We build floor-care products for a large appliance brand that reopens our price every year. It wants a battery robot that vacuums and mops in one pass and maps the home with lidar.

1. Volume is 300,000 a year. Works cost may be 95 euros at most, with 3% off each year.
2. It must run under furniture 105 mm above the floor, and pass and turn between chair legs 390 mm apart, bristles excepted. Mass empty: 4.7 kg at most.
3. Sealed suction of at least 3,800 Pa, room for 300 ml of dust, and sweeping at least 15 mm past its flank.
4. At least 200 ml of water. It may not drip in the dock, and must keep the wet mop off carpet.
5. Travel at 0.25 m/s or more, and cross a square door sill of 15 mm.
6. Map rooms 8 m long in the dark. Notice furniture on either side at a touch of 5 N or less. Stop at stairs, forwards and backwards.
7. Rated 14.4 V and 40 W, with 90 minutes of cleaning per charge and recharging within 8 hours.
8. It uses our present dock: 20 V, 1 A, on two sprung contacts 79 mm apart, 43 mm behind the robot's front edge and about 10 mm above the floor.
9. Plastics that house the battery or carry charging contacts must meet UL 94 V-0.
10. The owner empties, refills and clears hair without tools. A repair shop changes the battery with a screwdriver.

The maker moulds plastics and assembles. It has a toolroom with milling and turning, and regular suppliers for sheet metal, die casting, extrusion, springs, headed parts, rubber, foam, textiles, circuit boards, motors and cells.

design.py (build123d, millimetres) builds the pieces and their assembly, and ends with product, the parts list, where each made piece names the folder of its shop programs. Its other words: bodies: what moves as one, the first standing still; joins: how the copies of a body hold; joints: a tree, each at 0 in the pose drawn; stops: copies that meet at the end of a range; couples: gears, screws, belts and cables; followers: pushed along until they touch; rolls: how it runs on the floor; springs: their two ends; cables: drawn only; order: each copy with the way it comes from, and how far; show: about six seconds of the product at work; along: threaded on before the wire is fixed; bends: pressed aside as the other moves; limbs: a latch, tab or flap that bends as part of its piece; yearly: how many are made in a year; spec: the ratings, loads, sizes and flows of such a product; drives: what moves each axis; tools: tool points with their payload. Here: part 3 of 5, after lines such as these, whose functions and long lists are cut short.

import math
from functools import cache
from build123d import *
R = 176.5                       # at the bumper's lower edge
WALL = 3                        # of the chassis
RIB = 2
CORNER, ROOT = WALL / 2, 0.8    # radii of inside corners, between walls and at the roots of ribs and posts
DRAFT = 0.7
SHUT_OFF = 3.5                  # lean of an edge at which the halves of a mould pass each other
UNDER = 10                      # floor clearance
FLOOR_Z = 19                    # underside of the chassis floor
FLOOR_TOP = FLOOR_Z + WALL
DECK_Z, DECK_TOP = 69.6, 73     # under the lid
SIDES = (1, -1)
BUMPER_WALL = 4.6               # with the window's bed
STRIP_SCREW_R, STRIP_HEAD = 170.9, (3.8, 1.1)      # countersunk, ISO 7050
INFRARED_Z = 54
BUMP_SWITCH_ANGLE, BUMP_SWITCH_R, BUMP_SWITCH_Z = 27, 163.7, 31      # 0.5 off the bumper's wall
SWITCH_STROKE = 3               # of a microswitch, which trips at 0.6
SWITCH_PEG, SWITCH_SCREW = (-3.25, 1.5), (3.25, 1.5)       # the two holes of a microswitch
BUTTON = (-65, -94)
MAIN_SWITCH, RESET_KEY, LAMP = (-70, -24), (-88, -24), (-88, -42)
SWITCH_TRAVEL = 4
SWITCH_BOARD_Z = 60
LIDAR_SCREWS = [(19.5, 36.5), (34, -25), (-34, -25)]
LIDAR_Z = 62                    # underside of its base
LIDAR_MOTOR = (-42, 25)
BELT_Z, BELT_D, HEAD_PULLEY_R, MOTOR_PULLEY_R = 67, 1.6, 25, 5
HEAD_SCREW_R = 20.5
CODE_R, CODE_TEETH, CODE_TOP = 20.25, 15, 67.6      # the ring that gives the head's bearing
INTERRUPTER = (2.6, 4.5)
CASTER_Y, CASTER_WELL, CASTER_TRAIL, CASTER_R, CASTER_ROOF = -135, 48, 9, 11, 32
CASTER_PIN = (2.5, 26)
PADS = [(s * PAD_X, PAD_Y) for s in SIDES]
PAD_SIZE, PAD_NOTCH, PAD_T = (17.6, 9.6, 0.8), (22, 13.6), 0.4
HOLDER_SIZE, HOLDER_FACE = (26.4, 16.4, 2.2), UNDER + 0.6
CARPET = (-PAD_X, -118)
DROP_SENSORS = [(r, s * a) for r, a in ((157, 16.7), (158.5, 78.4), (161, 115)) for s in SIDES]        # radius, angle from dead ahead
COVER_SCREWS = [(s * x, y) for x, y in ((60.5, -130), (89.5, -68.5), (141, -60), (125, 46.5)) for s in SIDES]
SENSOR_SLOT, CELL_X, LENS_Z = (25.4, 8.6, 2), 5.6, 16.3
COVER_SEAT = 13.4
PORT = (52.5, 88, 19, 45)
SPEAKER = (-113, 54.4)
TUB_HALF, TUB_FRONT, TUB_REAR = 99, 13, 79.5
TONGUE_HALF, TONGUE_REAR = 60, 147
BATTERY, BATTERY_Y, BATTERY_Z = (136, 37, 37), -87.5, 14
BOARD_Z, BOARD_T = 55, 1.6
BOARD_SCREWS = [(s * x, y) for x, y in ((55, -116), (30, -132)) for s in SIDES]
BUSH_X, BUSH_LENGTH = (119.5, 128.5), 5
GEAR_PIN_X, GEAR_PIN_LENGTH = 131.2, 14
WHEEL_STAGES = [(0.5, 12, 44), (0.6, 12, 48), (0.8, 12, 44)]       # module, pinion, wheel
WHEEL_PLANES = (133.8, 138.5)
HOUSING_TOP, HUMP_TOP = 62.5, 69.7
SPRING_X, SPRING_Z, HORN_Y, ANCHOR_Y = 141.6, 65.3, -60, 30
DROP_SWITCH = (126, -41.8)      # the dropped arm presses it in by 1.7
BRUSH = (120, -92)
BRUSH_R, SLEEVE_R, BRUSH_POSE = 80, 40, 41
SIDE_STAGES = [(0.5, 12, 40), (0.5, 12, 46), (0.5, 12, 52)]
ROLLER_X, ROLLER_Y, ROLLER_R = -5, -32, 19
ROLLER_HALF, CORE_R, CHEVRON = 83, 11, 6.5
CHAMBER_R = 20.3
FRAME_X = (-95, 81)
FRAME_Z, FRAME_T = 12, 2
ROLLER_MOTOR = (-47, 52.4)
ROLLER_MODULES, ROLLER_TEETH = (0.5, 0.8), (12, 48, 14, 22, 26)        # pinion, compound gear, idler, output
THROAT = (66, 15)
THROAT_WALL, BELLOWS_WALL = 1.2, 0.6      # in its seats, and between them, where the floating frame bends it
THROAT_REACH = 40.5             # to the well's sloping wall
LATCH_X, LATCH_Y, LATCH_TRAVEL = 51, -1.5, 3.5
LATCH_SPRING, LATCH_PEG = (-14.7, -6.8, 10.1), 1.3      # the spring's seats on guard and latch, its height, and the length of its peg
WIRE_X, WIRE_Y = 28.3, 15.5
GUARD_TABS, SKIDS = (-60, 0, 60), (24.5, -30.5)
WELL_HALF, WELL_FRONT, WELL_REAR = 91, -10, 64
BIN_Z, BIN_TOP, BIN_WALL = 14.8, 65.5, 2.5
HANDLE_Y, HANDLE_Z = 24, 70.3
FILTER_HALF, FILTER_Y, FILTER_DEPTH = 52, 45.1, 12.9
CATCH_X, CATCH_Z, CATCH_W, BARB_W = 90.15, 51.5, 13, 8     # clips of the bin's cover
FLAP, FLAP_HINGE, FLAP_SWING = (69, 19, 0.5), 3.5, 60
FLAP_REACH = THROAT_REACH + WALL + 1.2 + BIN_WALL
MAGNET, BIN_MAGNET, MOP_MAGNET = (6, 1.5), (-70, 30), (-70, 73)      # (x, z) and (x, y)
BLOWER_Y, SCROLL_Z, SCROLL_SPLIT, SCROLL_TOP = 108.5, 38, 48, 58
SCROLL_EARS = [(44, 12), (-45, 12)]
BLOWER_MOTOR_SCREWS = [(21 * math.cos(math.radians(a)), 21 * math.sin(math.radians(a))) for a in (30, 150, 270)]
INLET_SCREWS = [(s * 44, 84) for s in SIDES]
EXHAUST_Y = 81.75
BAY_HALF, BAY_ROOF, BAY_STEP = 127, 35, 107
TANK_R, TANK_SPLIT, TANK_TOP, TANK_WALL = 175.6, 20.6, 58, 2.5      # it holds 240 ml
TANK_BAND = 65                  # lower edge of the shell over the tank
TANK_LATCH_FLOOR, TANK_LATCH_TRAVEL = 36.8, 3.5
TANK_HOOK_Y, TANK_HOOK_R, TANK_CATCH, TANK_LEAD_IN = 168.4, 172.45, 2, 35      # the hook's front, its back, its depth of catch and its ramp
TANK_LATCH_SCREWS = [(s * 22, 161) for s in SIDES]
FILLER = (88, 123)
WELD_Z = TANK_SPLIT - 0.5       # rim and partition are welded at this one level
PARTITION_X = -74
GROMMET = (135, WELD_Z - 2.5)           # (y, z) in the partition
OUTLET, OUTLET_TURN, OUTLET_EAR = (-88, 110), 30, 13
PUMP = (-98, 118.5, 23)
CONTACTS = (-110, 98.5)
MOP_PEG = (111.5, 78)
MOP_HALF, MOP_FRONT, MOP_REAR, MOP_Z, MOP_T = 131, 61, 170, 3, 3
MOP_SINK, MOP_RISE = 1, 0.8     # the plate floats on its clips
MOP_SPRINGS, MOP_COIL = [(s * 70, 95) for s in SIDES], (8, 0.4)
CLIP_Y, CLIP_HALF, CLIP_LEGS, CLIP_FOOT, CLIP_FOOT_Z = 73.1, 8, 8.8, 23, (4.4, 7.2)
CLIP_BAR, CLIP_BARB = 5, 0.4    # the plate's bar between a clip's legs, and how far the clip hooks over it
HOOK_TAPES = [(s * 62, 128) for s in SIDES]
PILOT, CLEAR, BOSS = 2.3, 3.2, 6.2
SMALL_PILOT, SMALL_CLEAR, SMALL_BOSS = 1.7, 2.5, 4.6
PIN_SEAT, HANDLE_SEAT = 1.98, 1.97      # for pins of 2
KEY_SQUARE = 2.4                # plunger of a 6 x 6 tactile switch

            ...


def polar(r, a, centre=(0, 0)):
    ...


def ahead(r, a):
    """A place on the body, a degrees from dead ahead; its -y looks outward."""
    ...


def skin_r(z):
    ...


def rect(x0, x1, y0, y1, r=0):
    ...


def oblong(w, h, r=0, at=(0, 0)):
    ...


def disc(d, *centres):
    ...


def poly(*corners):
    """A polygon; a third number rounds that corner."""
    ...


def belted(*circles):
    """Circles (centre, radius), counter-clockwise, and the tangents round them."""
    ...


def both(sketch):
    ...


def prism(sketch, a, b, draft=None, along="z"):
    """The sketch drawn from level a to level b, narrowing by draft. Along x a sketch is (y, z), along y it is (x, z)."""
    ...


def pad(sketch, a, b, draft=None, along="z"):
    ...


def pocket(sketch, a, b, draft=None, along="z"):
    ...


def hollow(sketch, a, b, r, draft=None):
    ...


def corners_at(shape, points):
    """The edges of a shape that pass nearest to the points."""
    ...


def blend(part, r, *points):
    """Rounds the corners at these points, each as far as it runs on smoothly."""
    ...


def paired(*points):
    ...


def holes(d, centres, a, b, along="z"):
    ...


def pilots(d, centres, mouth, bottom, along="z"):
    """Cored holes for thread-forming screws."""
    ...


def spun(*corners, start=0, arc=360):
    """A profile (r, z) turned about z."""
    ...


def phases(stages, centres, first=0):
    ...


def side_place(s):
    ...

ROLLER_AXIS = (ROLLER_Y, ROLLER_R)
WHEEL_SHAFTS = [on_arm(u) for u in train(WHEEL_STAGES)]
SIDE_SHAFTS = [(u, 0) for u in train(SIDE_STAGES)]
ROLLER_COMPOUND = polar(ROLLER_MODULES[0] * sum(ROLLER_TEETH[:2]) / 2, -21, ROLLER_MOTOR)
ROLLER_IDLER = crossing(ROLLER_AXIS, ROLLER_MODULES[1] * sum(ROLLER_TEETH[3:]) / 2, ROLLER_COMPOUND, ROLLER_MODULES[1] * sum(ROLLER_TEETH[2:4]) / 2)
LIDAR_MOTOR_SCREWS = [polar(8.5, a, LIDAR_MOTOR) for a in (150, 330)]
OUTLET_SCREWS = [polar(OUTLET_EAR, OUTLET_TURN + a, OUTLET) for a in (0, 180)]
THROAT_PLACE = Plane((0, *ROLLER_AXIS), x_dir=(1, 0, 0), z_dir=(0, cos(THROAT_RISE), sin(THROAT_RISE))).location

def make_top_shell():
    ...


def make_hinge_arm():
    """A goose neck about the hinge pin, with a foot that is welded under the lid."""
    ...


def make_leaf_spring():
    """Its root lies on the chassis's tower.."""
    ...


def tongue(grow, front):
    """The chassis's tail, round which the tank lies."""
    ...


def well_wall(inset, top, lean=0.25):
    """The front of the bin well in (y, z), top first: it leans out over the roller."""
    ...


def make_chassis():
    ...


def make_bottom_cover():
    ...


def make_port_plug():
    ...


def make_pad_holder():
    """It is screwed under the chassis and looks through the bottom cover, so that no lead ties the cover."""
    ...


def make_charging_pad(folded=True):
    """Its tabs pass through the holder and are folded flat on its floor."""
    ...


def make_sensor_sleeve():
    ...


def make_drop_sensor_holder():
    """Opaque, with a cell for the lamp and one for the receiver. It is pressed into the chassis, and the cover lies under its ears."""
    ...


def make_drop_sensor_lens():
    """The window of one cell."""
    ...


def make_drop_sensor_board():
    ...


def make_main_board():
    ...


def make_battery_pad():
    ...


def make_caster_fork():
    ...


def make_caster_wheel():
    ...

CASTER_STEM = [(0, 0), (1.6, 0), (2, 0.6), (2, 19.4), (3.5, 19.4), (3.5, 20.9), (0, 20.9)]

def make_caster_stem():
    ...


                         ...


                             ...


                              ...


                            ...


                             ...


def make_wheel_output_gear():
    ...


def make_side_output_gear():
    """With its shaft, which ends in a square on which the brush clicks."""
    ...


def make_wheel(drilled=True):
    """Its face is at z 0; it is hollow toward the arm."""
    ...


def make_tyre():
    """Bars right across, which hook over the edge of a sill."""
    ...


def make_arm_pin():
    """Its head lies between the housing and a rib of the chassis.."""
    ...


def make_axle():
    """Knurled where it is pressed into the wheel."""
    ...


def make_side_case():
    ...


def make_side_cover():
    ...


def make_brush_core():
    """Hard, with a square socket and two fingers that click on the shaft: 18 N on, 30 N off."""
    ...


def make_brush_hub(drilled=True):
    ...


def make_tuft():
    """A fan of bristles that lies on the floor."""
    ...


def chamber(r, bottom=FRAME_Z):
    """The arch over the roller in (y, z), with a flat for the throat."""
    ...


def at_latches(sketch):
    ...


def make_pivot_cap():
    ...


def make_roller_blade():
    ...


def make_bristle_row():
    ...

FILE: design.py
def make_roller_end_cap():
    x = ROLLER_X - ROLLER_HALF - 0.5
    with BuildPart() as p:
        pad(chamber(CHAMBER_R - 0.2), x - 4.4, x, along="x")
        pocket(chamber(CHAMBER_R - 1.8, FRAME_Z + 1.6) - disc(10.2, ROLLER_AXIS), x - 4.4, x - 1.6, along="x")
        pocket(poly((x - 4.5, ROLLER_R + 6), (x - 2.9, ROLLER_R + 21), (x - 4.5, ROLLER_R + 21)), ROLLER_Y - 25, ROLLER_Y + 25, 0, "y")     # swings past the frame's wall
        holes(6.96, [ROLLER_AXIS], x, x - 3, "x")
        holes(5, [ROLLER_AXIS], x, x - 3.4, "x")
    return p.part


def make_roller_guard():
    half, y = -FRAME_X[0] + 0.5, ROLLER_Y
    outer = poly((-60.7, FRAME_Z), (-60.6, 9.5, 1.5), (-48.5, 3, 4), (-11.5, 3, 2), (-9, 6.5, 1), (8.5, 6.5, 3), (11.3, 9, 2), (11.4, FRAME_Z))
    inner = poly((-59.2, FRAME_Z + 1), (-59.1, 10.5), (-48.1, 4.7), (-12.4, 4.7), (-9.9, 8.2), (7.8, 8.2), (9.8, 10), (9.9, FRAME_Z + 1))
    wires = [(ROLLER_X + s * WIRE_X, y + t * WIRE_Y) for s in SIDES for t in SIDES]
    with BuildPart() as p:
        add(prism(outer, -R, R, 0, "x") & prism(oblong(2 * half, 160), FRAME_Z, 0))
        # Seal walls, latch seats and wire bosses are left standing.
        seal = rect(FRAME_X[0] + 2.4, FRAME_X[1] - 0.4, y - 22, y + 22) - rect(FRAME_X[0] + 4.4, FRAME_X[1] - 2.2, y - 20.4, y + 20.4)
        standing = [prism(seal, 4, FRAME_Z, 0.5), prism(at_latches(rect(-26.6, 20.2, -8.1, 8.1)), 7, 10.2), prism(at_latches(rect(-16.4, -14, -4, 4)), 10, FRAME_Z), prism(disc(3.6, *wires), 4, 6.4)]
        add((prism(inner, -R, R, 0, "x") & prism(oblong(2 * half - 3.2, 160), FRAME_Z + 1, 0)) - standing, mode=Mode.SUBTRACT)
        pocket(oblong(2 * ROLLER_HALF + 2, 25.6, 1, (ROLLER_X, y)), 2.5, 6.6, 1)
        pocket(oblong(2 * ROLLER_HALF + 1.9, 1, at=(ROLLER_X, y + 18.6)) - Sketch([oblong(4, 4, at=(ROLLER_X + s * WIRE_X, y + 18.6)).face() for s in SIDES]), 2.5, 5.5)
        holes(WIRE_D + 0.06, wires, 2, 7)
        pocket(at_latches(rect(-25.1, 18.6, -6.6, 6.6, 2)), 5.6, 8.6)
        pocket(at_latches(rect(LATCH_SPRING[0], 8.1, -4.8, 4.8)), 8, FRAME_Z, 0.5)
        pad(at_latches(Sketch() + [oblong(7.5, 5, 1, (x, 0)) for x in SKIDS]), 6.6, 5.7)        # ribbed skids
        pocket(at_latches(Sketch() + [oblong(0.7, 6, at=(x + 1.6 * k, 0)) for x in SKIDS for k in (-1, 0, 1)]), 5.7, 6.2)
        # Seams at the ends of the mouth, ribs on the ramp before it, and thumb notches behind the latches
        skin = (Pos(0, -0.1) * outer - Pos(0, 0.4) * outer) & rect(-58, 8, 0, 10)
        for x in (ROLLER_X - ROLLER_HALF - 3, ROLLER_X + ROLLER_HALF + 3, 85.5):
            pocket(skin, x - 0.5, x + 0.5, 0, "x")
        for k in range(-2, 3):
            pad(poly((-58, 8.6), (-58, 7.6), (-50, 3.2), (-49.5, 3.2), (-49.5, 4.2)), ROLLER_X + k * WIRE_X - 0.6, ROLLER_X + k * WIRE_X + 0.6, 0, "x")
        pocket(Sketch([oblong(17, 7, at=(ROLLER_X + s * LATCH_X, LATCH_Y + 9.5)).face() for s in SIDES]), 5.6, 7.1)
        pad(both(rect(10, 34, 10.3, 11.38)), FRAME_Z, FRAME_Z + 1.6)     # behind the frame: they keep the hooks in
        for x in GUARD_TABS:
            hook = poly((-60.65, FRAME_Z), (-59.35, FRAME_Z), (-59.35, 20), (-58.4, 20), (-58.4, 20.4), (-59.5, 22.4), (-60.5, 22.4))
            add(prism(hook, -R, R, 0, "x") & prism(oblong(6, 20, at=(ROLLER_X + x, -60)), FRAME_Z, 23, SHUT_OFF))
            pocket(rect(ROLLER_X + x - 3.2, ROLLER_X + x + 3.2, -59.34, -58), 7, FRAME_Z + 0.5, 0)
    return p.part

def make_guard_latch():
    _, seat, height = LATCH_SPRING
    peg = disc(LATCH_COIL[0] - 2 * LATCH_COIL[1] + 0.08, (0, height))
    hook = poly((5.5, 14.1), (10.6, 14.1), (10.6, 14.6), (7.5, 20), (5.5, 20))
    with BuildPart() as p:
        pad(oblong(37, 12.8, 2), 6.6, 8.5)
        pad(rect(seat, 8, -4.6, 4.6), 8.5, 11.5)
        # The spring's end coil grips a peg, and stays on when the guard is off.
        pad(peg, seat, seat - LATCH_PEG, along="x")
        chamfer(p.edges().filter_by_position(Axis.X, seat - LATCH_PEG - 0.01, seat - LATCH_PEG + 0.01), 0.3)
        pad(rect(5.5, 7.95, -4.5, 4.5), 11.5, 14.1)
        pad(poly((8, 10.4), (14.3, 10.4), (14.3, 11.5), (8, 11.5)), -4, 4, 0, "y")      # keeps it in the guard
        add(prism(hook, -5, 5, 0, "y") & prism(oblong(30, 9), 14.1, 21, 8))     # its ramp and leaning sides find the slot, and it hooks over the frame
        pocket(oblong(12, 6.6, 2), 6.6, 10.2, 8)
    return p.part


WIRE_D, WIRE_BEND, WIRE_LEG = 1, 1.2, 4.2


def make_guard_wire():
    with BuildPart() as p:
        with BuildLine(Plane.YZ) as path:
            FilletPolyline((-WIRE_Y, WIRE_LEG), (-WIRE_Y, 0), (WIRE_Y, 0), (WIRE_Y, WIRE_LEG), radius=WIRE_BEND)
        with BuildSketch(Plane((0, -WIRE_Y, WIRE_LEG))):
            Circle(WIRE_D / 2)
        sweep(path=path.line)
    return p.part


def scraper_outline():
    return oblong(2 * ROLLER_HALF + 1, 6.4, at=(0, 3.8)) - Sketch([oblong(4.4, 6, at=(s * WIRE_X, 5.9)).face() for s in SIDES])


def make_scraper():
    with BuildPart() as p:
        pad(scraper_outline(), 0, 1)
    return p.part


def make_throat():
    """A bellows from the roller's chamber to the bin."""
    start, bead, neck, end = CHAMBER_R + 0.3, CHAMBER_R + 3.2, 31.5, THROAT_REACH + WALL
    seat = oblong(THROAT[0] + 0.08, THROAT[1] + 0.08, 4.04)
    with BuildPart() as p:
        for mouth, root, way in ((start, bead, 1), (end, THROAT_REACH, -1)):
            pad(seat, mouth, root, 0)
            pad(seat, root, root + way, 40)
        for inset, feature in ((THROAT_WALL - BELLOWS_WALL, pad), (THROAT_WALL, pocket)):
            section = oblong(THROAT[0] - 2 * inset, THROAT[1] - 2 * inset, 4 - inset)
            feature(section, start, neck - 4, 0)
            feature(section, neck - 4, neck, 16)
            feature(section, neck + 4, neck, 16)
            feature(section, neck + 4, end, 0)
        pad(oblong(THROAT[0] + 1.1, THROAT[1] + 1.1, 4.5) - section, CHAMBER_R + 1.85, bead)       # a bead, by which the frame lifts it
        pad(oblong(THROAT[0] + 8, THROAT[1] + 7, 7) - section, end, end + 1.55)
    return p.part


# ================================================================ lidar

def make_lidar_base():
    top = LIDAR_Z + 1.8
    with BuildPart() as p:
        pad(belted(((0, 0), 30), (LIDAR_MOTOR, 13.5)) + [belted((c, 5), ((c[0] / 2, c[1] / 2), 8)) for c in LIDAR_SCREWS], LIDAR_Z, top, 1)
        pad(disc(22.4), top, 65, 1)
        pad(disc(19.95), 65, 71.4, 0.5)     # the bearing and the coil are bonded into clearance
        pad(disc(58) - disc(55), top, 65.6, 1)
        # Code ring; one narrow tooth is the index
        ring, step = lambda width: disc(2 * CODE_R + width) - disc(2 * CODE_R - width), 360 / CODE_TEETH
        pad(ring(1.2), top, CODE_TOP)
        pocket(Sketch([(ring(2) & poly((0, 0), polar(30, step * (k + (0.5 if k else 0.25))), polar(30, step * (k + 1)))).face() for k in range(CODE_TEETH)]), CODE_TOP, 65, DRAFT)
        pocket(disc(15.6), LIDAR_Z, 68.4)
        pocket(disc(16.12), 71.4, 68.4, DRAFT)
        holes(6.5, [LIDAR_MOTOR], LIDAR_Z, top)
        holes(2.2, LIDAR_MOTOR_SCREWS, LIDAR_Z, top)
        holes(CLEAR, LIDAR_SCREWS, LIDAR_Z, top)
    return p.part


def belt_groove(r, z):
    half = BELT_D / 2 + 0.02
    return spun((r + 1, z - half - 0.06), (r - half, z - half, 0.78), (r - half, z + half, 0.78), (r + 1, z + half + 0.06))


def make_lidar_rotor():
    screws = [(s * HEAD_SCREW_R, 0) for s in SIDES]
    with BuildPart() as p:
        pad(disc(2 * HEAD_PULLEY_R + 0.3), 73.6, 65.2)
        hollow(disc(45.6) - disc(35.4), 65.2, 72, 0.9)
        pad(both(rect(17.2, 23.2, -SMALL_BOSS / 2, SMALL_BOSS / 2)), 72, CODE_TOP + 0.7)
        pocket(oblong(INTERRUPTER[0] + 0.06, INTERRUPTER[1] + 0.06, at=(0, CODE_R)), 73.6, 71)
        pocket(disc(32.18), 65.2, 72, 0.55)
        holes(29, [(0, 0)], 72, 74)
        pilots(SMALL_PILOT, screws, 73.6, CODE_TOP)
        add(belt_groove(HEAD_PULLEY_R, BELT_Z), mode=Mode.SUBTRACT)
    return p.part


def make_lidar_pulley():
    with BuildPart() as p:
        pad(disc(2 * MOTOR_PULLEY_R + 0.6), -1.5, 1.5)
        add(belt_groove(MOTOR_PULLEY_R, 0), mode=Mode.SUBTRACT)
        holes(1.95, [(0, 0)], -2, 2)
    return p.part


def make_lidar_belt():
    path = belted(((0, 0), HEAD_PULLEY_R), (LIDAR_MOTOR, MOTOR_PULLEY_R)).face().outer_wire()
    with BuildPart() as p:
        with BuildSketch(Plane(path @ 0, z_dir=path % 0)):
            Circle(BELT_D / 2)
        sweep(path=path)
    return p.part


# ================================================================ bin, blower and ducts

def bin_body(inset, top):
    side = prism(poly(*well_wall(WALL + 1.2 + inset, top), (TUB_FRONT + WALL + 1.2 + inset, BIN_Z + inset), (R, BIN_Z + inset), (R, top)), -R, R, 0, "x")
    return side & prism(rect(-WELL_HALF + 1.5 + inset, WELL_HALF - 1.5 - inset, -20, WELL_REAR - 1.3 - inset, 3 - inset), BIN_Z + inset, top, -0.5)


def bin_room():
    """Its corners are rounded, but for the seat of the filter's gasket."""
    room = bin_body(BIN_WALL, BIN_TOP + 2).solid()
    floor, step = BIN_Z + BIN_WALL, well_wall(WALL + 1.2 + BIN_WALL, BIN_TOP)[2]
    corners = [e for e in room.edges() if e.center().Z < BIN_TOP and (e.center() - Vector(0, *step)).length > 1]
    return room.fillet(BIN_WALL / 2, corners) + (room & prism(oblong(2 * FILTER_HALF + 2, 20, at=(0, WELL_REAR)), floor - 1, floor + 2, 0))


def bin_outlet():
    return rect(-32, 32, 19, 32, 2)


def catch_window():
    return rect(HANDLE_Y - BARB_W / 2 - 0.3, HANDLE_Y + BARB_W / 2 + 0.3, CATCH_Z - 0.1, CATCH_Z + 3.4)


def bin_rear(z):
    return WELL_REAR - 1.3 + (z - BIN_Z) * tan(0.5)


def bin_rim(inset, front_r=None):
    x, r = WELL_HALF - 1.5 + (BIN_TOP - BIN_Z) * tan(0.5) - inset, 0.6 if inset else 3.4
    front, rear = WELL_FRONT + WALL + 0.95 + inset, bin_rear(BIN_TOP) - inset
    return poly((-x, front, front_r or r), (x, front, front_r or r), (x, rear, r), (-x, rear, r))


def make_bin():
    with BuildPart() as p:
        add(bin_body(0, BIN_TOP) - bin_room())
        add(THROAT_PLACE * prism(oblong(THROAT[0] - 3, THROAT[1] - 3, 3), THROAT_REACH + WALL, THROAT_REACH + WALL + 5, 0), mode=Mode.SUBTRACT)
        pocket(bin_outlet(), WELL_REAR - 4.5, WELL_REAR, 0, "y")
        holes(MAGNET[0] + 0.1, [BIN_MAGNET], bin_rear(BIN_MAGNET[1]) - MAGNET[1], WELL_REAR, "y")
        barb = poly((CATCH_X - 1, CATCH_Z), (CATCH_X + 0.9, CATCH_Z), (CATCH_X + 0.9, CATCH_Z + 0.7), (CATCH_X - 1, CATCH_Z + 4.2))
        pad(both(barb), HANDLE_Y - BARB_W / 2, HANDLE_Y + BARB_W / 2, 0, "y")
        # Guides of the filter cassette, and feet
        x = FILTER_HALF + 0.1
        pad(both(poly((x, WELL_REAR - 2.2), (x + 1.8, WELL_REAR - 2.2), (x + 1.8, FILTER_Y - 1.9), (x - 2.5, FILTER_Y - 1.9), (x - 2.5, FILTER_Y - 0.1), (x, FILTER_Y - 0.1))), BIN_Z + BIN_WALL, 52, 0.5)
        blend(p, ROOT, *paired((x + 1.7, bin_rear(35) - BIN_WALL, 35)))
        pad(both(rect(40, 41.6, 20, 58)), BIN_Z, UNDER + WALL)
    return p.part


def make_bin_cover():
    top, x, knee = BIN_TOP + BIN_WALL, CATCH_X, CATCH_Z - 2.5
    with BuildPart() as p:
        pad(bin_rim(0), BIN_TOP, top)
        pad(bin_rim(BIN_WALL + 1.2) - bin_rim(BIN_WALL + 2.9), BIN_TOP, BIN_TOP - 3)
        # The handle lifts the bin by two clips outside its walls; a thumb under the flared end lets each go with 4 N
        clip = poly((x - 2, top), (x - 2, BIN_TOP), (x - 0.05, BIN_TOP), (x + 0.12, knee), (x + 2.8, knee - 4), (x + 4, knee - 4), (x + 4, knee - 3), (x + 1.72, knee + 0.5), (x + 1.52, top, 1))
        strip = oblong(2 * R, CATCH_W, at=(0, HANDLE_Y))
        add(prism(both(clip), -R, R, 0, "y") & (prism(strip, BIN_TOP, knee - 4, 0.55) + prism(strip, BIN_TOP, top)))
        for s in SIDES:
            pocket(catch_window(), s * (x - 1), s * R, 0, "x")
        pad(rect(-30, 30, 1, 19, 4), BIN_TOP, top - 8)       # finger recess
        pocket(rect(-28, 28, 3, 17, 2.5), top, top - 6)
        pad(both(oblong(5, 5, at=(78.3, HANDLE_Y))), top, HANDLE_Z + 2.6)
        pad(both(oblong(3, 2, at=(84, HANDLE_Y - 24)) + oblong(3, 2, at=(84, HANDLE_Y + 24))), top, HANDLE_Z - 2)
        y, z = FILTER_Y + 0.3, BIN_TOP - 3      # two ribs hold the cassette down and against its gasket
        rib = poly((y - 4, BIN_TOP), (y + 11.1, BIN_TOP), (y + 11, z), (y + 0.05, z), (y, z - 2), (y - 1.2, z - 5), (y - 3.8, z - 5))
        add(prism(rib, -R, R, 0, "x") & prism(both(oblong(1.6, 40, at=(30, y))), BIN_TOP, z - 6))
        for s in SIDES:
            holes(HANDLE_SEAT, [(HANDLE_Y, HANDLE_Z)], s * 77, s * R, "x")
    return p.part


def make_cover_seal():
    """It lies round the cover's lip, and the bin's walls squeeze it from 1.5 to 1.2."""
    with BuildPart() as p:
        pad(bin_rim(BIN_WALL - 0.3, BIN_WALL / 2 + 0.3), BIN_TOP, BIN_TOP - 2.9)
        chamfer(p.edges().group_by(Axis.Z)[0], 0.5)
        pocket(bin_rim(BIN_WALL + 1.2), BIN_TOP, BIN_TOP - 3)
    return p.part


def make_inlet_flap():
    """Its upper edge is bonded inside the bin; the draught lifts it, and it falls shut over the inlet."""
    with BuildPart() as p:
        pad(rect(-FLAP[0] / 2, FLAP[0] / 2, -FLAP_HINGE, FLAP[1] - FLAP_HINGE, 1.5), 0, FLAP[2])
    return p.part


def make_bin_handle():
    with BuildPart() as p:
        pad(poly((-87, 0), (-87, -30, 6), (87, -30, 6), (87, 0), (81, 0), (81, -19, 3), (-81, -19, 3), (-81, 0)), -2, 2, 0)
        for s in SIDES:
            pad(disc(4.4), s * 81, s * 87, 0, "x")
        holes(2.15, [(0, 0)], -R, R, "x")
    return p.part


FILTER_Z = (BIN_Z + BIN_WALL + 0.15, BIN_TOP - 3.05)


def filter_outline(inset):
    return oblong(2 * (FILTER_HALF - inset), FILTER_Z[1] - FILTER_Z[0] - 2 * inset, max(2.5 - inset, 0.6))


def make_filter_frame():
    """It lies with its bars at z 0, toward the dirt."""
    with BuildPart() as p:
        pad(filter_outline(0), FILTER_DEPTH, 0, 0.5)
        pocket(filter_outline(1.3), FILTER_DEPTH, 1.4, 0.5)
        pocket(Sketch([oblong(22, 18.5, 1, (24.4 * (i - 1.5), 21 * (j - 0.5))).face() for i in range(4) for j in range(2)]), 0, 1.4)
    return p.part


def make_filter_mesh():
    with BuildPart() as p:
        pad(filter_outline(1.6), 0, 0.5)
    return p.part


def make_filter_foam():
    with BuildPart() as p:
        pad(filter_outline(1.6), 0, 3)
    return p.part


def make_pleated_filter():
    half, pleats = FILTER_HALF - 3, 20
    folds = [(-half + half * k / pleats, 0.2 + 6.4 * (k % 2)) for k in range(2 * pleats + 1)]
    with BuildPart() as p:
        pad(filter_outline(1.3) - filter_outline(3.2), 0, 8, 0)
        pad(poly(*folds, *[(x, z + 1.1) for x, z in folds[::-1]]), *(s * (FILTER_Z[1] - FILTER_Z[0] - 5.6) / 2 for s in SIDES), 0, "y")
    return p.part


def make_filter_gasket():
    """Between the cassette and the bin's rear wall, squeezed to 2.2."""
    with BuildPart() as p:
        pad(filter_outline(0) - filter_outline(4.2), 0, 3, 0)
    return p.part


def duct_plan(inset, r=0):
    half, rear = 38.8 - inset, BLOWER_Y + 26 - inset
    front = WELL_REAR + (3.1 if inset else 1.5)
    return poly(*[(s * half, front, r) if r else (s * half, front) for s in (-1, 1)], (half, rear, 21 - inset), (-half, rear, 21 - inset))


def make_duct_gasket():
    with BuildPart() as p:
        pad(duct_plan(0) + rect(-40, 40, WELL_REAR, WELL_REAR + 3.2) - duct_plan(2.6), 0, 1.5)
    return p.part


def make_inlet_duct():
    """An open-bottomed box from the bin's outlet to the blower's eye; its front plate closes the notch in the well."""
    floor, top = UNDER + WALL + 1, SCROLL_Z - 2
    with BuildPart() as p:
        pad(duct_plan(0), floor, top)
        pad(rect(-40, 40, WELL_REAR, WELL_REAR + 3.2), floor, DECK_Z - 0.3, 0.5)
        pad(both(rect(37, INLET_SCREWS[0][0] + 3.6, INLET_SCREWS[0][1] - 5, INLET_SCREWS[0][1] + 5, 1.5)), 20, 23)
        y = INLET_SCREWS[0][1]
        foot = poly((y - 6.5, floor), (y + 6.5, floor), (y + 5, 20), (y - 5, 20))      # under each ear: its edges lean for the shut-off
        add(prism(foot, -R, R, 0, "x") & prism(both(rect(37, 39.3, y - 8, y + 8)), 20, floor))
        hollow(duct_plan(2.6, 1.7), floor, top - 2.6, 1.3)
        blend(p, 1.3, (0, WELL_REAR + 3, top))
        pocket(bin_outlet(), WELL_REAR - 1, WELL_REAR + 4, 0, "y")
        holes(28, [(0, BLOWER_Y)], top - 3, top)
        holes(CLEAR, INLET_SCREWS, 20, 23)
    return p.part


def bin_gasket_outline():
    return oblong(73, 22, 4) - oblong(64, 13, 2)


def blower_gasket_outline():
    return disc(40) - disc(28)


def make_bin_gasket():
    with BuildPart() as p:
        pad(bin_gasket_outline(), 0, 2)
    return p.part


def make_blower_gasket():
    with BuildPart() as p:
        pad(blower_gasket_outline(), 0, 3)
    return p.part


def volute(grow):
    """An eccentric ring that widens toward its outlet on +x."""
    return disc(69 + 2 * grow, (-1.5, -2)) + rect(-1.5, 42 if grow > 1 else 44, -36.5 - grow, -17 + grow)


def make_lower_scroll():
    with BuildPart() as p:
        pad(volute(2.4), SCROLL_SPLIT, SCROLL_Z, 0.5)
        pad(Sketch([belted((c, 4.6), ((c[0] * 0.72, c[1] * 0.72), 5.5)).face() for c in SCROLL_EARS]), SCROLL_Z, SCROLL_Z + 2)
        hollow(volute(0), SCROLL_SPLIT, SCROLL_Z + 1.9, 1.1, 0.5)
        pocket(volute(0.9), SCROLL_SPLIT, SCROLL_SPLIT - 1)
        holes(26, [(0, 0)], SCROLL_Z, SCROLL_Z + 2)
        holes(4.6, SCROLL_EARS, SCROLL_Z, SCROLL_Z + 2)
    return p.part


def make_upper_scroll():
    with BuildPart() as p:
        pad(volute(2.4), SCROLL_SPLIT, SCROLL_TOP)
        pad(volute(0.85) & rect(-50, 42, -50, 50), SCROLL_SPLIT, SCROLL_SPLIT - 1)
        hollow(volute(0), SCROLL_SPLIT - 1, SCROLL_TOP - 2.2, 1.1, 0.5)
        pad(disc(SMALL_BOSS, *BLOWER_MOTOR_SCREWS), SCROLL_TOP - 2.2, 51)
        pad(disc(60, (-1.5, -2)) - disc(57.6, (-1.5, -2)), SCROLL_TOP, SCROLL_TOP + 1.2)
        holes(29, [(0, 0)], SCROLL_TOP - 3, SCROLL_TOP)
        pilots(SMALL_PILOT + 0.1, BLOWER_MOTOR_SCREWS, SCROLL_TOP, 51)
    return p.part


def make_impeller():
    """Nine backward-swept vanes under a back plate."""
    vane = (disc(45.2, (13, -13.5)) - disc(42.8, (13, -13.5))) & (disc(57) - disc(27)) & rect(0, 40, -10, 30)
    with BuildPart() as p:
        pad(disc(58), 46.8, 48.2)
        pad(Sketch([(Rot(0, 0, 40 * k) * vane).face() for k in range(9)]), 46.8, 41.7)
        pad(disc(7), 46.8, 42.4)
        holes(2.97, [(0, 0)], 42, 49)
    return p.part


def make_impeller_shroud():
    with BuildPart() as p:
        pad(disc(58) - disc(26), 40.5, 41.7)
    return p.part


def make_exhaust_duct():
    mouth = lambda grow, r: oblong(19.5 + 2 * grow, 15.4 + 2 * grow, r, (EXHAUST_Y, SCROLL_SPLIT))
    with BuildPart() as p:
        pad(mouth(2.1, 4), 42, BAY_HALF + WALL + 0.5, 0.5, "x")
        pad(mouth(4.05, 1.5), 43.6, 37.5, along="x")
        pocket(oblong(24.5, 20.2, at=(EXHAUST_Y, SCROLL_SPLIT)), 37.5, 42, 0.5, "x")
        pocket(mouth(0, 1.9), 42, BAY_HALF + WALL + 0.5, 0.5, "x")
    return p.part


def exhaust_foam_outline():
    return oblong(32, 38, 3)


def make_exhaust_foam():
    with BuildPart() as p:
        pad(exhaust_foam_outline(), 0, 6)
    return p.part


# ================================================================ water tank and mop

def tank_plan(inset, half=BAY_HALF - 0.4, front=TUB_REAR + 1):
    shape = (disc(2 * (TANK_R - inset)) & rect(-half + inset, half - inset, front + inset, R)) - tongue(1.5 + inset, 60)
    return shape - both(rect(TUB_HALF + 1.2 - inset, R, 0, 90 + inset))


def outlet_outline(grow):
    return belted(((-OUTLET_EAR, 0), 4.5 + grow), ((0, 0), 8.5 + grow)) + belted(((OUTLET_EAR, 0), 4.5 + grow), ((0, 0), 8.45 + grow))


def make_tank_base():
    split, under = TANK_SPLIT, UNDER + 0.5
    slope = lambda lift: spun((0, under + lift), (152, under + lift), (174.6, 17 + lift), (174.7, 30), (0, 30), start=-90)
    arms = lambda outer: both(rect(TUB_HALF + 1.25, outer, WELL_REAR + 1.2, 93, 1) + rect(TUB_HALF - 1, TUB_HALF + 3, TUB_REAR + 1.1, 93))
    pump = [(PUMP[0] + s * 18, PUMP[1]) for s in SIDES]
    with BuildPart() as p:
        pad(tank_plan(0) + arms(BAY_HALF - 0.45), FLOOR_Z, split)
        add(prism(tank_plan(0.05, 123.2) + arms(123.1), FLOOR_Z, under - 1) & slope(0))
        standing = [prism(oblong(TANK_WALL + 0.2, 120, at=(PARTITION_X, 120)), 5, split + 1, 0.5), prism(disc(SMALL_BOSS + 0.4, *OUTLET_SCREWS), 5, 18.5, 0.5),
                    prism(oblong(63, 17, at=(0, 166)), 5, 19, 0.5)]
        add((prism(tank_plan(TANK_WALL + 0.9, 124.1), split, under) & slope(TANK_WALL)) - standing, mode=Mode.SUBTRACT)
        pocket(oblong(58, 12.4, 2, (0, 166)) & disc(2 * 171.6), under, 16.8)       # finger grip
        pocket(tank_plan(TANK_WALL / 2), split + 1, WELD_Z)     # seat of the weld, on rim and partition
        add(prism(disc(SMALL_BOSS + 0.4, *pump), under, PUMP[2]) & slope(1))
        pilots(SMALL_PILOT, pump, PUMP[2], PUMP[2] - 5.6)
        pocket(oblong(6, 5.2, at=(PARTITION_X, GROMMET[0])), WELD_Z, 2 * GROMMET[1] - WELD_Z)        # the suction tube's grommet
        x, y = MOP_PEG
        pocket(both(poly((x - 7, y - 9.5, 1), (x + 7, y - 9.5, 1), (x + 7, y + 9.5, 5.5), (x - 7, y + 9.5, 5.5))), under - 1, split - TANK_WALL, 0.55)
        pocket(both(rect(x - 6.85, x + 6.85, CLIP_Y - 0.1, CLIP_Y + CLIP_LEGS + 0.1)), split - TANK_WALL, split)       # windows of the mop's clips
        pocket(both(rect(100, 120.6, 89.3, 91) + rect(99.2, 102.2, 83, 91)), under - 1, split - 2.5)
        pad(Pos(*OUTLET) * Rot(0, 0, OUTLET_TURN) * (outlet_outline(1.3) - outlet_outline(0.3)), under, under - 1)       # rim of the outlet cap's seat
        pilots(SMALL_PILOT, OUTLET_SCREWS, under, 17)
        holes(6, [OUTLET], under, under + 2.5)
    return p.part


def make_tank_shell():
    low, high, t = BAY_ROOF - 0.3, BAY_STEP + 0.6, TANK_WALL
    latch = lambda grow: poly((-17 - grow, 163.6 - grow), (17 + grow, 163.6 - grow), (17 + grow, 180), (-17 - grow, 180))
    with BuildPart() as p:
        pad(tank_plan(0), TANK_SPLIT, low)
        pad(tank_plan(0, front=high), TANK_SPLIT, TANK_TOP)
        add(prism(tank_plan(0, front=high), TANK_SPLIT, TANK_BAND - 0.4) - prism(disc(2 * (TANK_R - 2.3)), TANK_TOP, TANK_BAND, -DRAFT) - prism(oblong(400, 400), 0, TANK_TOP - 1, 0))
        standing = [prism(oblong(t + 0.4, 120, at=(PARTITION_X, 120)), TANK_TOP, TANK_SPLIT, 0.5), prism(latch(t + 0.2), TANK_TOP, TANK_LATCH_FLOOR - 1.8),
                    prism(disc(SMALL_BOSS + 0.4, *TANK_LATCH_SCREWS), TANK_TOP, TANK_TOP - 8)]
        rooms = (prism(tank_plan(t), TANK_SPLIT, low - t) + prism(tank_plan(t, front=high), TANK_SPLIT, TANK_TOP - t)) - standing
        # The water's room and the pump's have round corners
        wing, tail = TUB_REAR + 1 + t, TONGUE_HALF + 1.5 + t
        uprights = [*[(PARTITION_X + s * t / 2, y, z) for s in SIDES for y, z in ((156, 38), (high + t, 44), (wing, 26))],
                    *paired((BAY_HALF - 0.4 - t, high + t, 44), (BAY_HALF - 0.4 - t, 90 + t, 26), (tail, high + t, 44), (tail, wing, 26), (TUB_HALF + 1.2 - t, wing, 26))]
        ceilings = [e for z in (low - t, TANK_TOP - t) for e in rooms.edges().filter_by_position(Axis.Z, z - 0.01, z + 0.01) if z > low or e.center().Y < high + t - 0.5]
        corners = ceilings + corners_at(rooms, uprights)
        add([room.fillet(t / 2, [e for e in room.edges() if e in corners]) for room in rooms.solids()], mode=Mode.SUBTRACT)
        # One tongue runs round the rim and along the partition; its energy director is drawn melted down
        pad(tank_plan(t / 2 + 0.05) - (tank_plan(t) - oblong(t - 0.3, 120, at=(PARTITION_X, 120))), TANK_SPLIT, WELD_Z)
        blend(p, t / 2, *paired((95, high, low), (*polar(TANK_R - 2.3, 60), TANK_TOP)))
        pocket(latch(0.03) - both(rect(15.03, 20, 169.43, 182)), TANK_BAND, TANK_LATCH_FLOOR, 0.5)
        pilots(SMALL_PILOT, TANK_LATCH_SCREWS, TANK_TOP, TANK_TOP - 6.1)
        pocket(oblong(26, 12, 5.5, FILLER), TANK_TOP, TANK_TOP - t)
        pocket(oblong(10, 6, at=CONTACTS), low, low - t)
    return p.part


def make_tank_latch():
    """A finger pushes its ledge down; its hook stands behind the top shell's rear edge."""
    bottom, top, tip = TANK_LATCH_FLOOR + TANK_LATCH_TRAVEL, TANK_TOP, TANK_BAND + TANK_CATCH
    low, high = (polar(reach, TANK_LEAD_IN, (TANK_HOOK_Y, TANK_BAND - 0.5)) for reach in (-1, 6))
    with BuildPart() as p:
        pad(rect(-14.5, 14.5, 164.1, 172.9, 1) + rect(-16.5, 16.5, 164.05, 169.1), bottom, top, 0.5)
        pad(rect(-14.4, 14.4, 170, 175, 1.5), bottom, bottom + 3)
        hook = prism(rect(-13.5, 13.5, TANK_HOOK_Y, R) & disc(2 * TANK_HOOK_R), top, tip, 0.5)
        add(hook & prism(poly((low[0], top), low, high, (high[0], top)), -15, 15, 0, "x"))
        hollow(both(rect(4.5, 13, 165.7, 171.2, 1.2)), bottom, top - 1.8, 0.9, 0.5)
        hollow(rect(-2.9, 2.9, 165.7, 171.2, 1.2), bottom, top - 1.8, 0.3, 0.5)      # the spring seats against its roof
    return p.part


def make_tank_latch_cover():
    with BuildPart() as p:
        pad(rect(-27, 27, 156.5, TANK_HOOK_Y - 0.2, 3), 0, 1.6)
        holes(SMALL_CLEAR, TANK_LATCH_SCREWS, 0, 2)
    return p.part


def make_fill_plug():
    with BuildPart() as p:
        pad(oblong(31, 16, 6), 0, 2)
        pad(oblong(26.6, 12.6, 5.8), 0, -4, 0)
        pocket(oblong(22, 8, 3.6), -4, 0, 0)
        pad(oblong(2, 9, 0.8, (-11, 0)), 2, 4)
        holes(0.8, [(6, 0)], 0, 2)      # lets air in as the pump draws
    return p.part


def make_tube_grommet():
    """Squeezed round the suction tube by the two halves of the partition.."""
    with BuildPart() as p:
        pad(oblong(5.9, 5.7), -1.4, 1.4, 0)
        for s in SIDES:
            pad(oblong(8.4, 5.7), s * 1.4, s * 2.6)
        holes(3, [(0, 0)], -3, 3)
    return p.part


def make_outlet_cap():
    with BuildPart() as p:
        pad(outlet_outline(0), 0, -1.6)
        pad(disc(8), -1.6, -3)
        pad(disc(5.9), 0, 4)
        holes(2.7, [(0, 0)], 4, -1.8)       # squeezes the tube of 3
        holes(1.2, [(0, 0)], 4, -3)
        holes(SMALL_CLEAR, [(s * OUTLET_EAR, 0) for s in SIDES], 0, -2)
    return p.part


def mop_outline(inset):
    with BuildSketch() as s:
        add(disc(2 * (MOP_REAR + 2 - inset), (0, -2)) & rect(-MOP_HALF + inset, MOP_HALF - inset, MOP_FRONT + 10, R))
        fillet(s.vertices().filter_by(lambda v: abs(v.X) > 100), 12)
        add(rect(-91, 91, MOP_FRONT + 1, MOP_FRONT + 12))
    return s.sketch


def make_mop_plate():
    top, hood = MOP_Z + MOP_T, UNDER + 0.5 - MOP_RISE
    room = lambda grow, length: both(rect(MOP_PEG[0] - CLIP_HALF - grow, MOP_PEG[0] + CLIP_HALF + grow, CLIP_Y - grow, CLIP_Y + length + grow, 0.75 * grow))
    with BuildPart() as p:
        pad(mop_outline(2), MOP_Z, top, 1)
        pad(mop_outline(2.15) - mop_outline(4) - rect(-R, R, 0, 85), top, top + 2.5)
        pad(rect(-90.8, 90.8, MOP_FRONT + 1.1, MOP_FRONT + 6.6), top, top + 2.8, 1)
        pocket(rect(-92, 92, top, top + 1.2), MOP_FRONT, MOP_FRONT + 4, 0, "y")     # slot of the cloth's hem
        # Two hoods ride on the feet of the clips
        pad(room(1.9, CLIP_FOOT), top, hood)
        pocket(room(0.25, CLIP_FOOT), MOP_Z, CLIP_FOOT_Z[1] + MOP_SINK)
        pocket(room(0.17, CLIP_LEGS) - both(oblong(CLIP_BAR, CLIP_FOOT, at=MOP_PEG)), CLIP_FOOT_Z[1] + MOP_SINK, hood)
        # Pegs of the springs and the seat of the magnet
        pad(disc(MOP_COIL[0] - 2 * MOP_COIL[1] + 0.08, *MOP_SPRINGS) - disc(4.6, *MOP_SPRINGS), top, top + 2)
        pad(disc(MAGNET[0] + 3, MOP_MAGNET) - disc(MAGNET[0] + 0.1, MOP_MAGNET), top, top + MAGNET[1])
        ribs = Sketch() + [oblong(RIB, 100, at=(17.5 + 35 * k, 120)) for k in range(-2, 2)] + [oblong(124, RIB, at=(0, v)) for v in (80, 96, 118, 140)]
        pad(ribs & mop_outline(3), top, UNDER - 1, 1)
        pocket(disc(9, OUTLET) + rect(OUTLET[0], 73, OUTLET[1] - 2, OUTLET[1] + 2), UNDER, top - 1.4)       # a gutter spreads the water
        holes(2, [(35 * k, OUTLET[1]) for k in range(-2, 3)], MOP_Z, top)
        pocket(Sketch([oblong(40.4, 16.4, at=c).face() for c in HOOK_TAPES]), MOP_Z, MOP_Z + 0.8)
    return p.part


def make_mop_clip():
    """It clicks into the tank with 12 N and pulls out with 24."""
    (sole, instep), shoulder, z = CLIP_FOOT_Z, UNDER + 0.5, TANK_SPLIT
    leg = poly((5.5, instep - 1), (CLIP_HALF - 0.1, instep - 1), (CLIP_HALF - 0.1, shoulder), (6.85, shoulder), (6.85, z), (7.5, z + 0.65), (7.5, z + 1), (6.5, z + 3.2), (5.5, z + 3.2))
    face, barb, catch = CLIP_BAR / 2 + 0.3, CLIP_BAR / 2 - CLIP_BARB, shoulder + 0.1
    finger = poly((face, instep - 1), (face + 0.95, instep - 1), (face + 0.95, catch + 1.8), (face + 0.1, catch + 1.8), (barb, catch + 0.4), (barb, catch), (face, catch))
    with BuildPart() as p:
        pad(rect(-CLIP_HALF, CLIP_HALF, sole, instep), 0, CLIP_FOOT, 0.5, "y")
        pad(both(leg + finger), 0, CLIP_LEGS, 0.5, "y")
    return p.part


def make_mop_cloth():
    with BuildPart() as p:
        pad(mop_outline(0), 0, MOP_Z)
    return p.part


def make_mop_hem():
    """Binding that is sewn to the cloth and tucked into the plate's slot."""
    y, z = MOP_FRONT, MOP_Z + MOP_T
    with BuildPart() as p:
        pad(poly((y + 1, 0), (y - 0.4, 0, 0.8), (y - 0.4, z + 1.22, 1.2), (y + 3.9, z + 1.22), (y + 3.9, z - 0.02), (y + 1, z - 0.02)), -90, 90, 0, "x")
    return p.part


# ================================================================ bought parts, drawn simply

def tapping_screw(d, length):
    r, h = 0.95 * d, 0.83 * d
    with BuildPart() as p:
        add(spun((0, -length), (0.1 * d, -length), (d / 2, 0.8 * d - length), (d / 2, 0), (r, 0), (r, 0.55 * h), (0.65 * r, h), (0, h)))
        pocket(oblong(d, 0.22 * d) + oblong(0.22 * d, d), h, 0.4 * h, 0)
    return p.part


def countersunk_screw(d, length, head, depth):
    """Its head's face is at z 0."""
    with BuildPart() as p:
        add(spun((0, -length), (0.1 * d, -length), (d / 2, 0.8 * d - length), (d / 2, -depth), (head / 2, (head - d) / 2 - depth), (head / 2, 0), (0, 0)))
        pocket(oblong(0.9 * d, 0.22 * d) + oblong(0.22 * d, 0.9 * d), 0, -0.7 * depth, 0)
    return p.part


def machine_screw(d, length):
    with BuildPart() as p:
        add(spun((0, -length), (0.38 * d, -length), (d / 2, 0.12 * d - length), (d / 2, 0), (d, 0), (d, 0.37 * d), (0.6 * d, 0.82 * d), (0, 0.82 * d)))
        pocket(oblong(d, 0.22 * d) + oblong(0.22 * d, d), 0.82 * d, 0.35 * d, 0)
    return p.part


def dowel(d, length):
    with BuildPart() as p:
        pad(disc(d), 0, length, 0)
        chamfer(p.edges().filter_by(GeomType.CIRCLE), d / 10)
    return p.part


def tube(outer, inner, length):
    with BuildPart() as p:
        pad(disc(outer) - disc(inner), 0, length, 0)
    return p.part


def bearing_ring(bore, outside, width, inner):
    race = bore + (outside - bore) / 3
    return tube(race, bore, width) if inner else tube(outside, race + 0.1, width)


def motor_can(d, length, shaft, pitch, thread=2.5, encoder=False):
    """Its face is at z 0 and its shaft points to +z."""
    with BuildPart() as p:
        pad(disc(d), 0, -length, 0)
        chamfer(p.edges().filter_by(GeomType.CIRCLE), 0.6)
        pad(disc(6.4), 0, 1.4)
        pad(disc(d - 1) if encoder else oblong(2.5, 0.6, at=(0, 8)) + oblong(2.5, 0.6, at=(0, -8)), -length, -length - (1 if encoder else 2.5))
        holes(d - 5, [(0, 0)], -4, 2 - length)
        holes(shaft + 0.06, [(0, 0)], 2, -length - 2)
        holes(thread, [(s * pitch / 2, 0) for s in SIDES], 0, -3.4)
    return p.part


def motor_rotor(d, length, shaft, reach=6.2, encoder=False):
    with BuildPart() as p:
        pad(disc(shaft), reach, -length - (3 if encoder else 0), 0)
        pad(disc(d - 6), -4.1, 2.1 - length, 0)
        if encoder:
            pad(disc(13), -length - 1.3, -length - 3)
    return p.part


def make_blower_stator():
    """On a steel plate, with its driver board and socket."""
    with BuildPart() as p:
        pad(belted(*[(c, 4) for c in BLOWER_MOTOR_SCREWS]) + disc(34), 0, 1)
        pad(disc(30) - disc(9), 1, 2.2)
        pad(oblong(12, 5, at=(0, 10)), 2.2, 6.4, 0)
        pad(disc(8), 1, 3.5)
        pad(disc(22), 0, -8, 0)
        holes(3.06, [(0, 0)], 3, -8)
        holes(SMALL_CLEAR, BLOWER_MOTOR_SCREWS, 0, 1)
    return p.part


def make_blower_rotor():
    with BuildPart() as p:
        add(spun((0, -15.6), (1.5, -15.6), (1.5, -9.8), (13.5, -9.8), (13.5, -1), (11.4, -1), (11.4, -8.1), (1.5, -8.1), (1.5, 2.9), (0, 2.9)))
    return p.part


def make_ranging_head():
    screws = [(s * HEAD_SCREW_R, 0) for s in SIDES]
    with BuildPart() as p:
        pad(disc(51) & rect(-30, 30, -21, 30), 0, 13.4, 2)
        holes(8, [(-6, 7.5), (6, 7.5)], -22, -18, "y")
        holes(5.4, screws, 1.6, 14)
        holes(SMALL_CLEAR, screws, 0, 2)
    return p.part


def make_interrupter():
    """On a stalk under the ranging head; the code ring runs through its slot."""
    with BuildPart() as p:
        pad(oblong(*INTERRUPTER), 65.4, 73.6, 0)
        pocket(oblong(4, 2), 65.4, CODE_TOP + 0.6, 0)
    return p.part


def make_hall_switch():
    with BuildPart() as p:
        pad(oblong(8, 6, 0.5), 0, 3)
    return p.part


def magnet(d, t):
    with BuildPart() as p:
        pad(disc(d), 0, t)
    return p.part

def make_microswitch():
    """Its plunger looks to -y."""
    with BuildPart() as p:
        pad(rect(-6.4, 6.4, -3.5, 3), 0, 5.8, 0)
        pocket(rect(-2, 2, -2.7, SWITCH_STROKE - 1.7), 1.2, 4.6, 0)
        pocket(rect(-1.3, 1.3, -4, -2), 1.85, 3.95, 0)
        holes(2, [SWITCH_PEG, SWITCH_SCREW], 0, 6)
        pad(both(rect(4.7, 5.5, 3, 5.5)), 2.7, 3.1)
    return p.part


def make_microswitch_plunger():
    with BuildPart() as p:
        pad(rect(-1.25, 1.25, -7.3, -2.2, 1.1), 1.9, 3.9)
        pad(rect(-1.9, 1.9, -2.7, -1.7), 1.3, 4.5, 0)
    return p.part


def make_key_switch():
    with BuildPart() as p:
        pad(oblong(6, 6), 0, 3.6, 0)
        holes(4.6, [(0, 0)], 1.5, 3)
        holes(3.5, [(0, 0)], 3, 4)
    return p.part


def make_key_plunger():
    with BuildPart() as p:
        add(spun((0, 2), (2.25, 2), (2.25, 3), (1.7, 3), (1.7, 5), (0, 5)))
        pad(oblong(KEY_SQUARE, KEY_SQUARE), 5, 7.3)
    return p.part


def make_slide_switch():
    with BuildPart() as p:
        pad(oblong(13, 6.4), 0, 5.5, 0)
        pocket(oblong(6 + SWITCH_TRAVEL, 4.6), 2.4, 4.7, 0)
        pocket(oblong(3.2 + SWITCH_TRAVEL, 3.1), 4.7, 5.5)
    return p.part


def make_slide_knob():
    with BuildPart() as p:
        pad(oblong(6, 4.5), 2.4, 4.7)
        pad(oblong(3, 3), 4.7, 9.4, 0)
    return p.part


def make_battery():
    """Eight 18650 cells in a sleeve, with the protection board."""
    with BuildPart() as p:
        pad(oblong(BATTERY[1], BATTERY[2], 9, (0, BATTERY[2] / 2)), -BATTERY[0] / 2, BATTERY[0] / 2, 0, "x")
    return p.part


def make_pump():
    with BuildPart() as p:
        pad(disc(14, (0, 7)), -14, 2, 0, "x")
        pad(rect(2, 14, -7, 7, 1.5), 0, 14, 0)
        pad(oblong(42, 7, 3), 0, 1.6)
        holes(SMALL_CLEAR, [(-18, 0), (18, 0)], 0, 2)
    return p.part


def contact_block(neck):
    """Two contacts; z 0 is their face."""
    with BuildPart() as p:
        pad(oblong(9.9, 5.9), 0, neck, 0)
        pad(oblong(12, 8), neck, neck + 2.5)
    return p.part


def make_hook_tape():
    with BuildPart() as p:
        pad(oblong(40, 16), 0, 0.8)
    return p.part


def make_speaker():
    with BuildPart() as p:
        pad(oblong(20, 13, 3), 0, 5, 0)
        pocket(oblong(17, 10, 2), 0, 1)
    return p.part


def make_infrared_sensor():
    """It lies against the bumper's wall, dead ahead."""
    face = lambda z: (skin_r(z) - BUMPER_WALL, z)
    with BuildPart() as p:
        add(spun(face(INFRARED_Z - 4.5), face(INFRARED_Z + 4.5), (168, INFRARED_Z + 4.5), (168, INFRARED_Z - 4.5), start=-93, arc=6))
    return p.part


# ================================================================ places

def down(points, z, on=Location()):
    """Screws whose heads bear at z and that point down."""
    return [on * Pos(x, y, z) for x, y in points]


def up(points, z, on=Location()):
    return [on * Pos(x, y, z) * Rot(180, 0, 0) for x, y in points]


def across(s, x, point, turn=0, way=1):
    """On side s, x from the middle, at (y, z); its z points outward, or inward if way is -1."""
    return Plane((s * x, *point), x_dir=(0, 1, 0), z_dir=(s * way, 0, 0)).location * Rot(0, 0, s * way * turn)


def sided(points):
    return [(s * x, y) for s in SIDES for x, y in points]


WHEEL_TURNS = phases(WHEEL_STAGES, WHEEL_SHAFTS)
ROLLER_SHAFTS = [ROLLER_MOTOR, ROLLER_COMPOUND, ROLLER_IDLER, ROLLER_AXIS]
ROLLER_TURNS = phases([(0, *ROLLER_TEETH[k:k + 2]) for k in (0, 2, 3)], ROLLER_SHAFTS)
ROLLER = Pos(ROLLER_X, *ROLLER_AXIS) * Rot(ROLLER_TURNS[3], 0, 0)
CASTER = Pos(0, CASTER_Y)
KEYS = [Pos(*BUTTON, BOARD_Z + BOARD_T), Pos(*RESET_KEY, SWITCH_BOARD_Z + BOARD_T) * Rot(0, 0, 90)]
BUMP_SWITCHES = [ahead(BUMP_SWITCH_R, s * BUMP_SWITCH_ANGLE) * Pos(0, 0, BUMP_SWITCH_Z) for s in SIDES]
DROP_SWITCHES = [Pos(s * DROP_SWITCH[0], DROP_SWITCH[1], HOUSING_TOP) for s in SIDES]
FILTER = Pos(0, FILTER_Y + 0.2, sum(FILTER_Z) / 2) * Rot(-90.5, 0, 0)       # it leans as the bin's wall does
INLET_FLAP = THROAT_PLACE * Pos(0, -THROAT[1] / 2, FLAP_REACH)
MAGNETS = [Pos(BIN_MAGNET[0], bin_rear(BIN_MAGNET[1]), BIN_MAGNET[1]) * Rot(90, 0, 0), Pos(*MOP_MAGNET, MOP_Z + MOP_T)]
HALL_SWITCHES = [Pos(BIN_MAGNET[0], WELL_REAR + WALL + 0.6 - (BIN_MAGNET[1] - UNDER) * tan(0.5), BIN_MAGNET[1]) * Rot(-89.5, 0, 0), Pos(*MOP_MAGNET, UNDER + WALL)]
BRUSHES = [Location((s * BRUSH[0], BRUSH[1], 0), (0, 0, -BRUSH_POSE if s > 0 else 180 + BRUSH_POSE)) for s in SIDES]
TANK_SPRING = (168.45, TANK_LATCH_FLOOR, TANK_TOP - 1.8)
SPRING_LENGTH = ANCHOR_Y - HORN_Y
WHEEL_MOTOR_CAN, SIDE_MOTOR_CAN, ROLLER_MOTOR_CAN, LIDAR_MOTOR_CAN = (24.4, 30.8, 2), (24.4, 30.8, 2), (27.7, 47, 2.3), (24.4, 12.3, 2)


WHEEL_COIL, LATCH_COIL, TANK_COIL = (5, 0.6), (3, 0.3), (4.6, 0.4)       # outside and wire


def coil(outer, wire, length): return tube(outer, outer - 2 * wire, length)
def make_wheel_spring(): return coil(*WHEEL_COIL, SPRING_LENGTH)
def make_mop_spring(): return coil(*MOP_COIL, UNDER + 0.5 - MOP_Z - MOP_T)
def make_latch_spring(): return coil(*LATCH_COIL, LATCH_SPRING[1] - LATCH_SPRING[0])
def make_tank_spring(): return coil(*TANK_COIL, TANK_SPRING[2] - TANK_SPRING[1])


def side_turns(s):
    brush = (BRUSHES[s < 0].orientation.Z - side_place(s).orientation.Z)
    return phases([(m, w, p) for m, p, w in SIDE_STAGES[::-1]], SIDE_SHAFTS[::-1], brush)[::-1]


def side_gear(s, k, z, flip=0):
    return side_place(s) * Pos(*SIDE_SHAFTS[k], z) * Rot(0, 0, side_turns(s)[k]) * Rot(flip, 0, 0)


if __name__ == "__main__":
    screw, long_screw = tapping_screw(2.9, 9.5), tapping_screw(2.9, 13)
    small_screw, side_screw, switch_screw = tapping_screw(2.2, 6.5), tapping_screw(2.2, 16), tapping_screw(1.9, 10)
    strip_screw = countersunk_screw(2.2, 6.5, *STRIP_HEAD)
    motor_screw, side_motor_screw, lidar_motor_screw = machine_screw(2.5, 4), machine_screw(2.5, 5), machine_screw(2, 4)
    pin_12, gear_pin, hinge_pin, handle_pin, pivot_pin = dowel(2, 12), dowel(2, GEAR_PIN_LENGTH), dowel(2, 20), dowel(2, 10), make_arm_pin()
    hinge_arm, leaf, port_plug, charging_pad = make_hinge_arm(), make_leaf_spring(), make_port_plug(), make_charging_pad()
    pad_holder, sensor_holder, brush_core = make_pad_holder(), make_drop_sensor_holder(), make_brush_core()
    hall_switch, small_magnet, mop_spring, mop_clip = make_hall_switch(), magnet(*MAGNET), make_mop_spring(), make_mop_clip()
    lens, sensor_board, infrared = make_drop_sensor_lens(), make_drop_sensor_board(), make_infrared_sensor()
    switch, plunger, motor_pinion = make_microswitch(), make_microswitch_plunger(), make_motor_pinion()
    wheel_motor, wheel_rotor = motor_can(*WHEEL_MOTOR_CAN, 17, encoder=True), motor_rotor(*WHEEL_MOTOR_CAN, encoder=True)
    first_gear, second_gear, output_gear = make_wheel_first_gear(), make_wheel_second_gear(), make_wheel_output_gear()
    wheel, tyre, axle, bush, wheel_spring = make_wheel(), make_tyre(), make_axle(), tube(8, 5.02, BUSH_LENGTH), make_wheel_spring()
    side_case, side_cover, side_motor, side_rotor = make_side_case(), make_side_cover(), motor_can(*SIDE_MOTOR_CAN, 17), motor_rotor(*SIDE_MOTOR_CAN)
    side_first, side_second, side_output, hub, tuft = make_side_first_gear(), make_side_second_gear(), make_side_output_gear(), make_brush_hub(), make_tuft()
    blade, bristles, latch, wire, pivot_cap = make_roller_blade(), make_bristle_row(), make_guard_latch(), make_guard_wire(), make_pivot_cap()
    latch_spring, mount, spacer, hook_tape = make_latch_spring(), tube(8, 4, 2.5), tube(4, 3, 6), make_hook_tape()
    key, key_plunger = make_key_switch(), make_key_plunger()
    inner_plane, outer_plane = WHEEL_PLANES
    assembly = Compound(children=[
        Location() * make_chassis(),  # Chassis-1
        Location() * make_bottom_cover(),  # Bottom cover-1
        *[at * screw for at in up(COVER_SCREWS, COVER_SEAT)],  # Cover screw
        *[Pos(s * sum(PORT[:2]) / 2, sum(PORT[2:]) / 2, UNDER) * port_plug for s in SIDES],  # Port plug
        *[Pos(*at) * pad_holder for at in PADS],  # Pad holder
        *[at * small_screw for at in down(PADS, FLOOR_TOP)],  # Pad screw
        *[Pos(*at, HOLDER_FACE - PAD_T) * charging_pad for at in PADS],  # Charging pad
        Pos(*CARPET, UNDER + 1) * make_sensor_sleeve(),  # Sensor sleeve-1
        Pos(*CARPET, UNDER + 1) * tube(10.06, 0.6, 7),  # Carpet sensor-1
        *[ahead(*at) * sensor_holder for at in DROP_SENSORS],  # Drop sensor holder
        *[ahead(*at) * Pos(s * CELL_X, 0, LENS_Z) * lens for at in DROP_SENSORS for s in SIDES],  # Drop sensor lens
        *[ahead(*at) * Pos(0, 0, 24) * Rot(180, 0, 0) * sensor_board for at in DROP_SENSORS],  # Drop sensor board
        Pos(0, BATTERY_Y, BATTERY_Z + 0.5) * make_battery(),  # Battery-1
        Pos(0, BATTERY_Y, BATTERY_Z - 2.2) * make_battery_pad(),  # Battery pad-1
        Pos(0, 0, BOARD_Z) * make_main_board(),  # Main board-1
        *[at * small_screw for at in down(BOARD_SCREWS, BOARD_Z + BOARD_T)],  # Board screw
        *[at * key for at in KEYS],  # Key switch
        *[at * key_plunger for at in KEYS],  # Key plunger
        Pos(*SPEAKER, FLOOR_TOP) * make_speaker(),  # Speaker-1
        Pos(*CONTACTS, BAY_ROOF) * contact_block(WALL),  # Bay contacts-1
        *[at * hall_switch for at in HALL_SWITCHES],  # Hall switch
        *[at * small_magnet for at in MAGNETS],  # Magnet
        CASTER * make_caster_fork(),  # Caster fork-1
        CASTER * across(1, 0, (CASTER_TRAIL, CASTER_R)) * make_caster_wheel(),  # Caster wheel-1
        CASTER * across(1, -CASTER_PIN[1] / 2, (CASTER_TRAIL, CASTER_R)) * dowel(*CASTER_PIN),  # Caster pin-1
        CASTER * Pos(0, 0, CASTER_ROOF + 12.2 - CASTER_STEM[3][1]) * make_caster_stem(),  # Caster stem-1
        Location() * make_top_shell(),  # Top shell-1
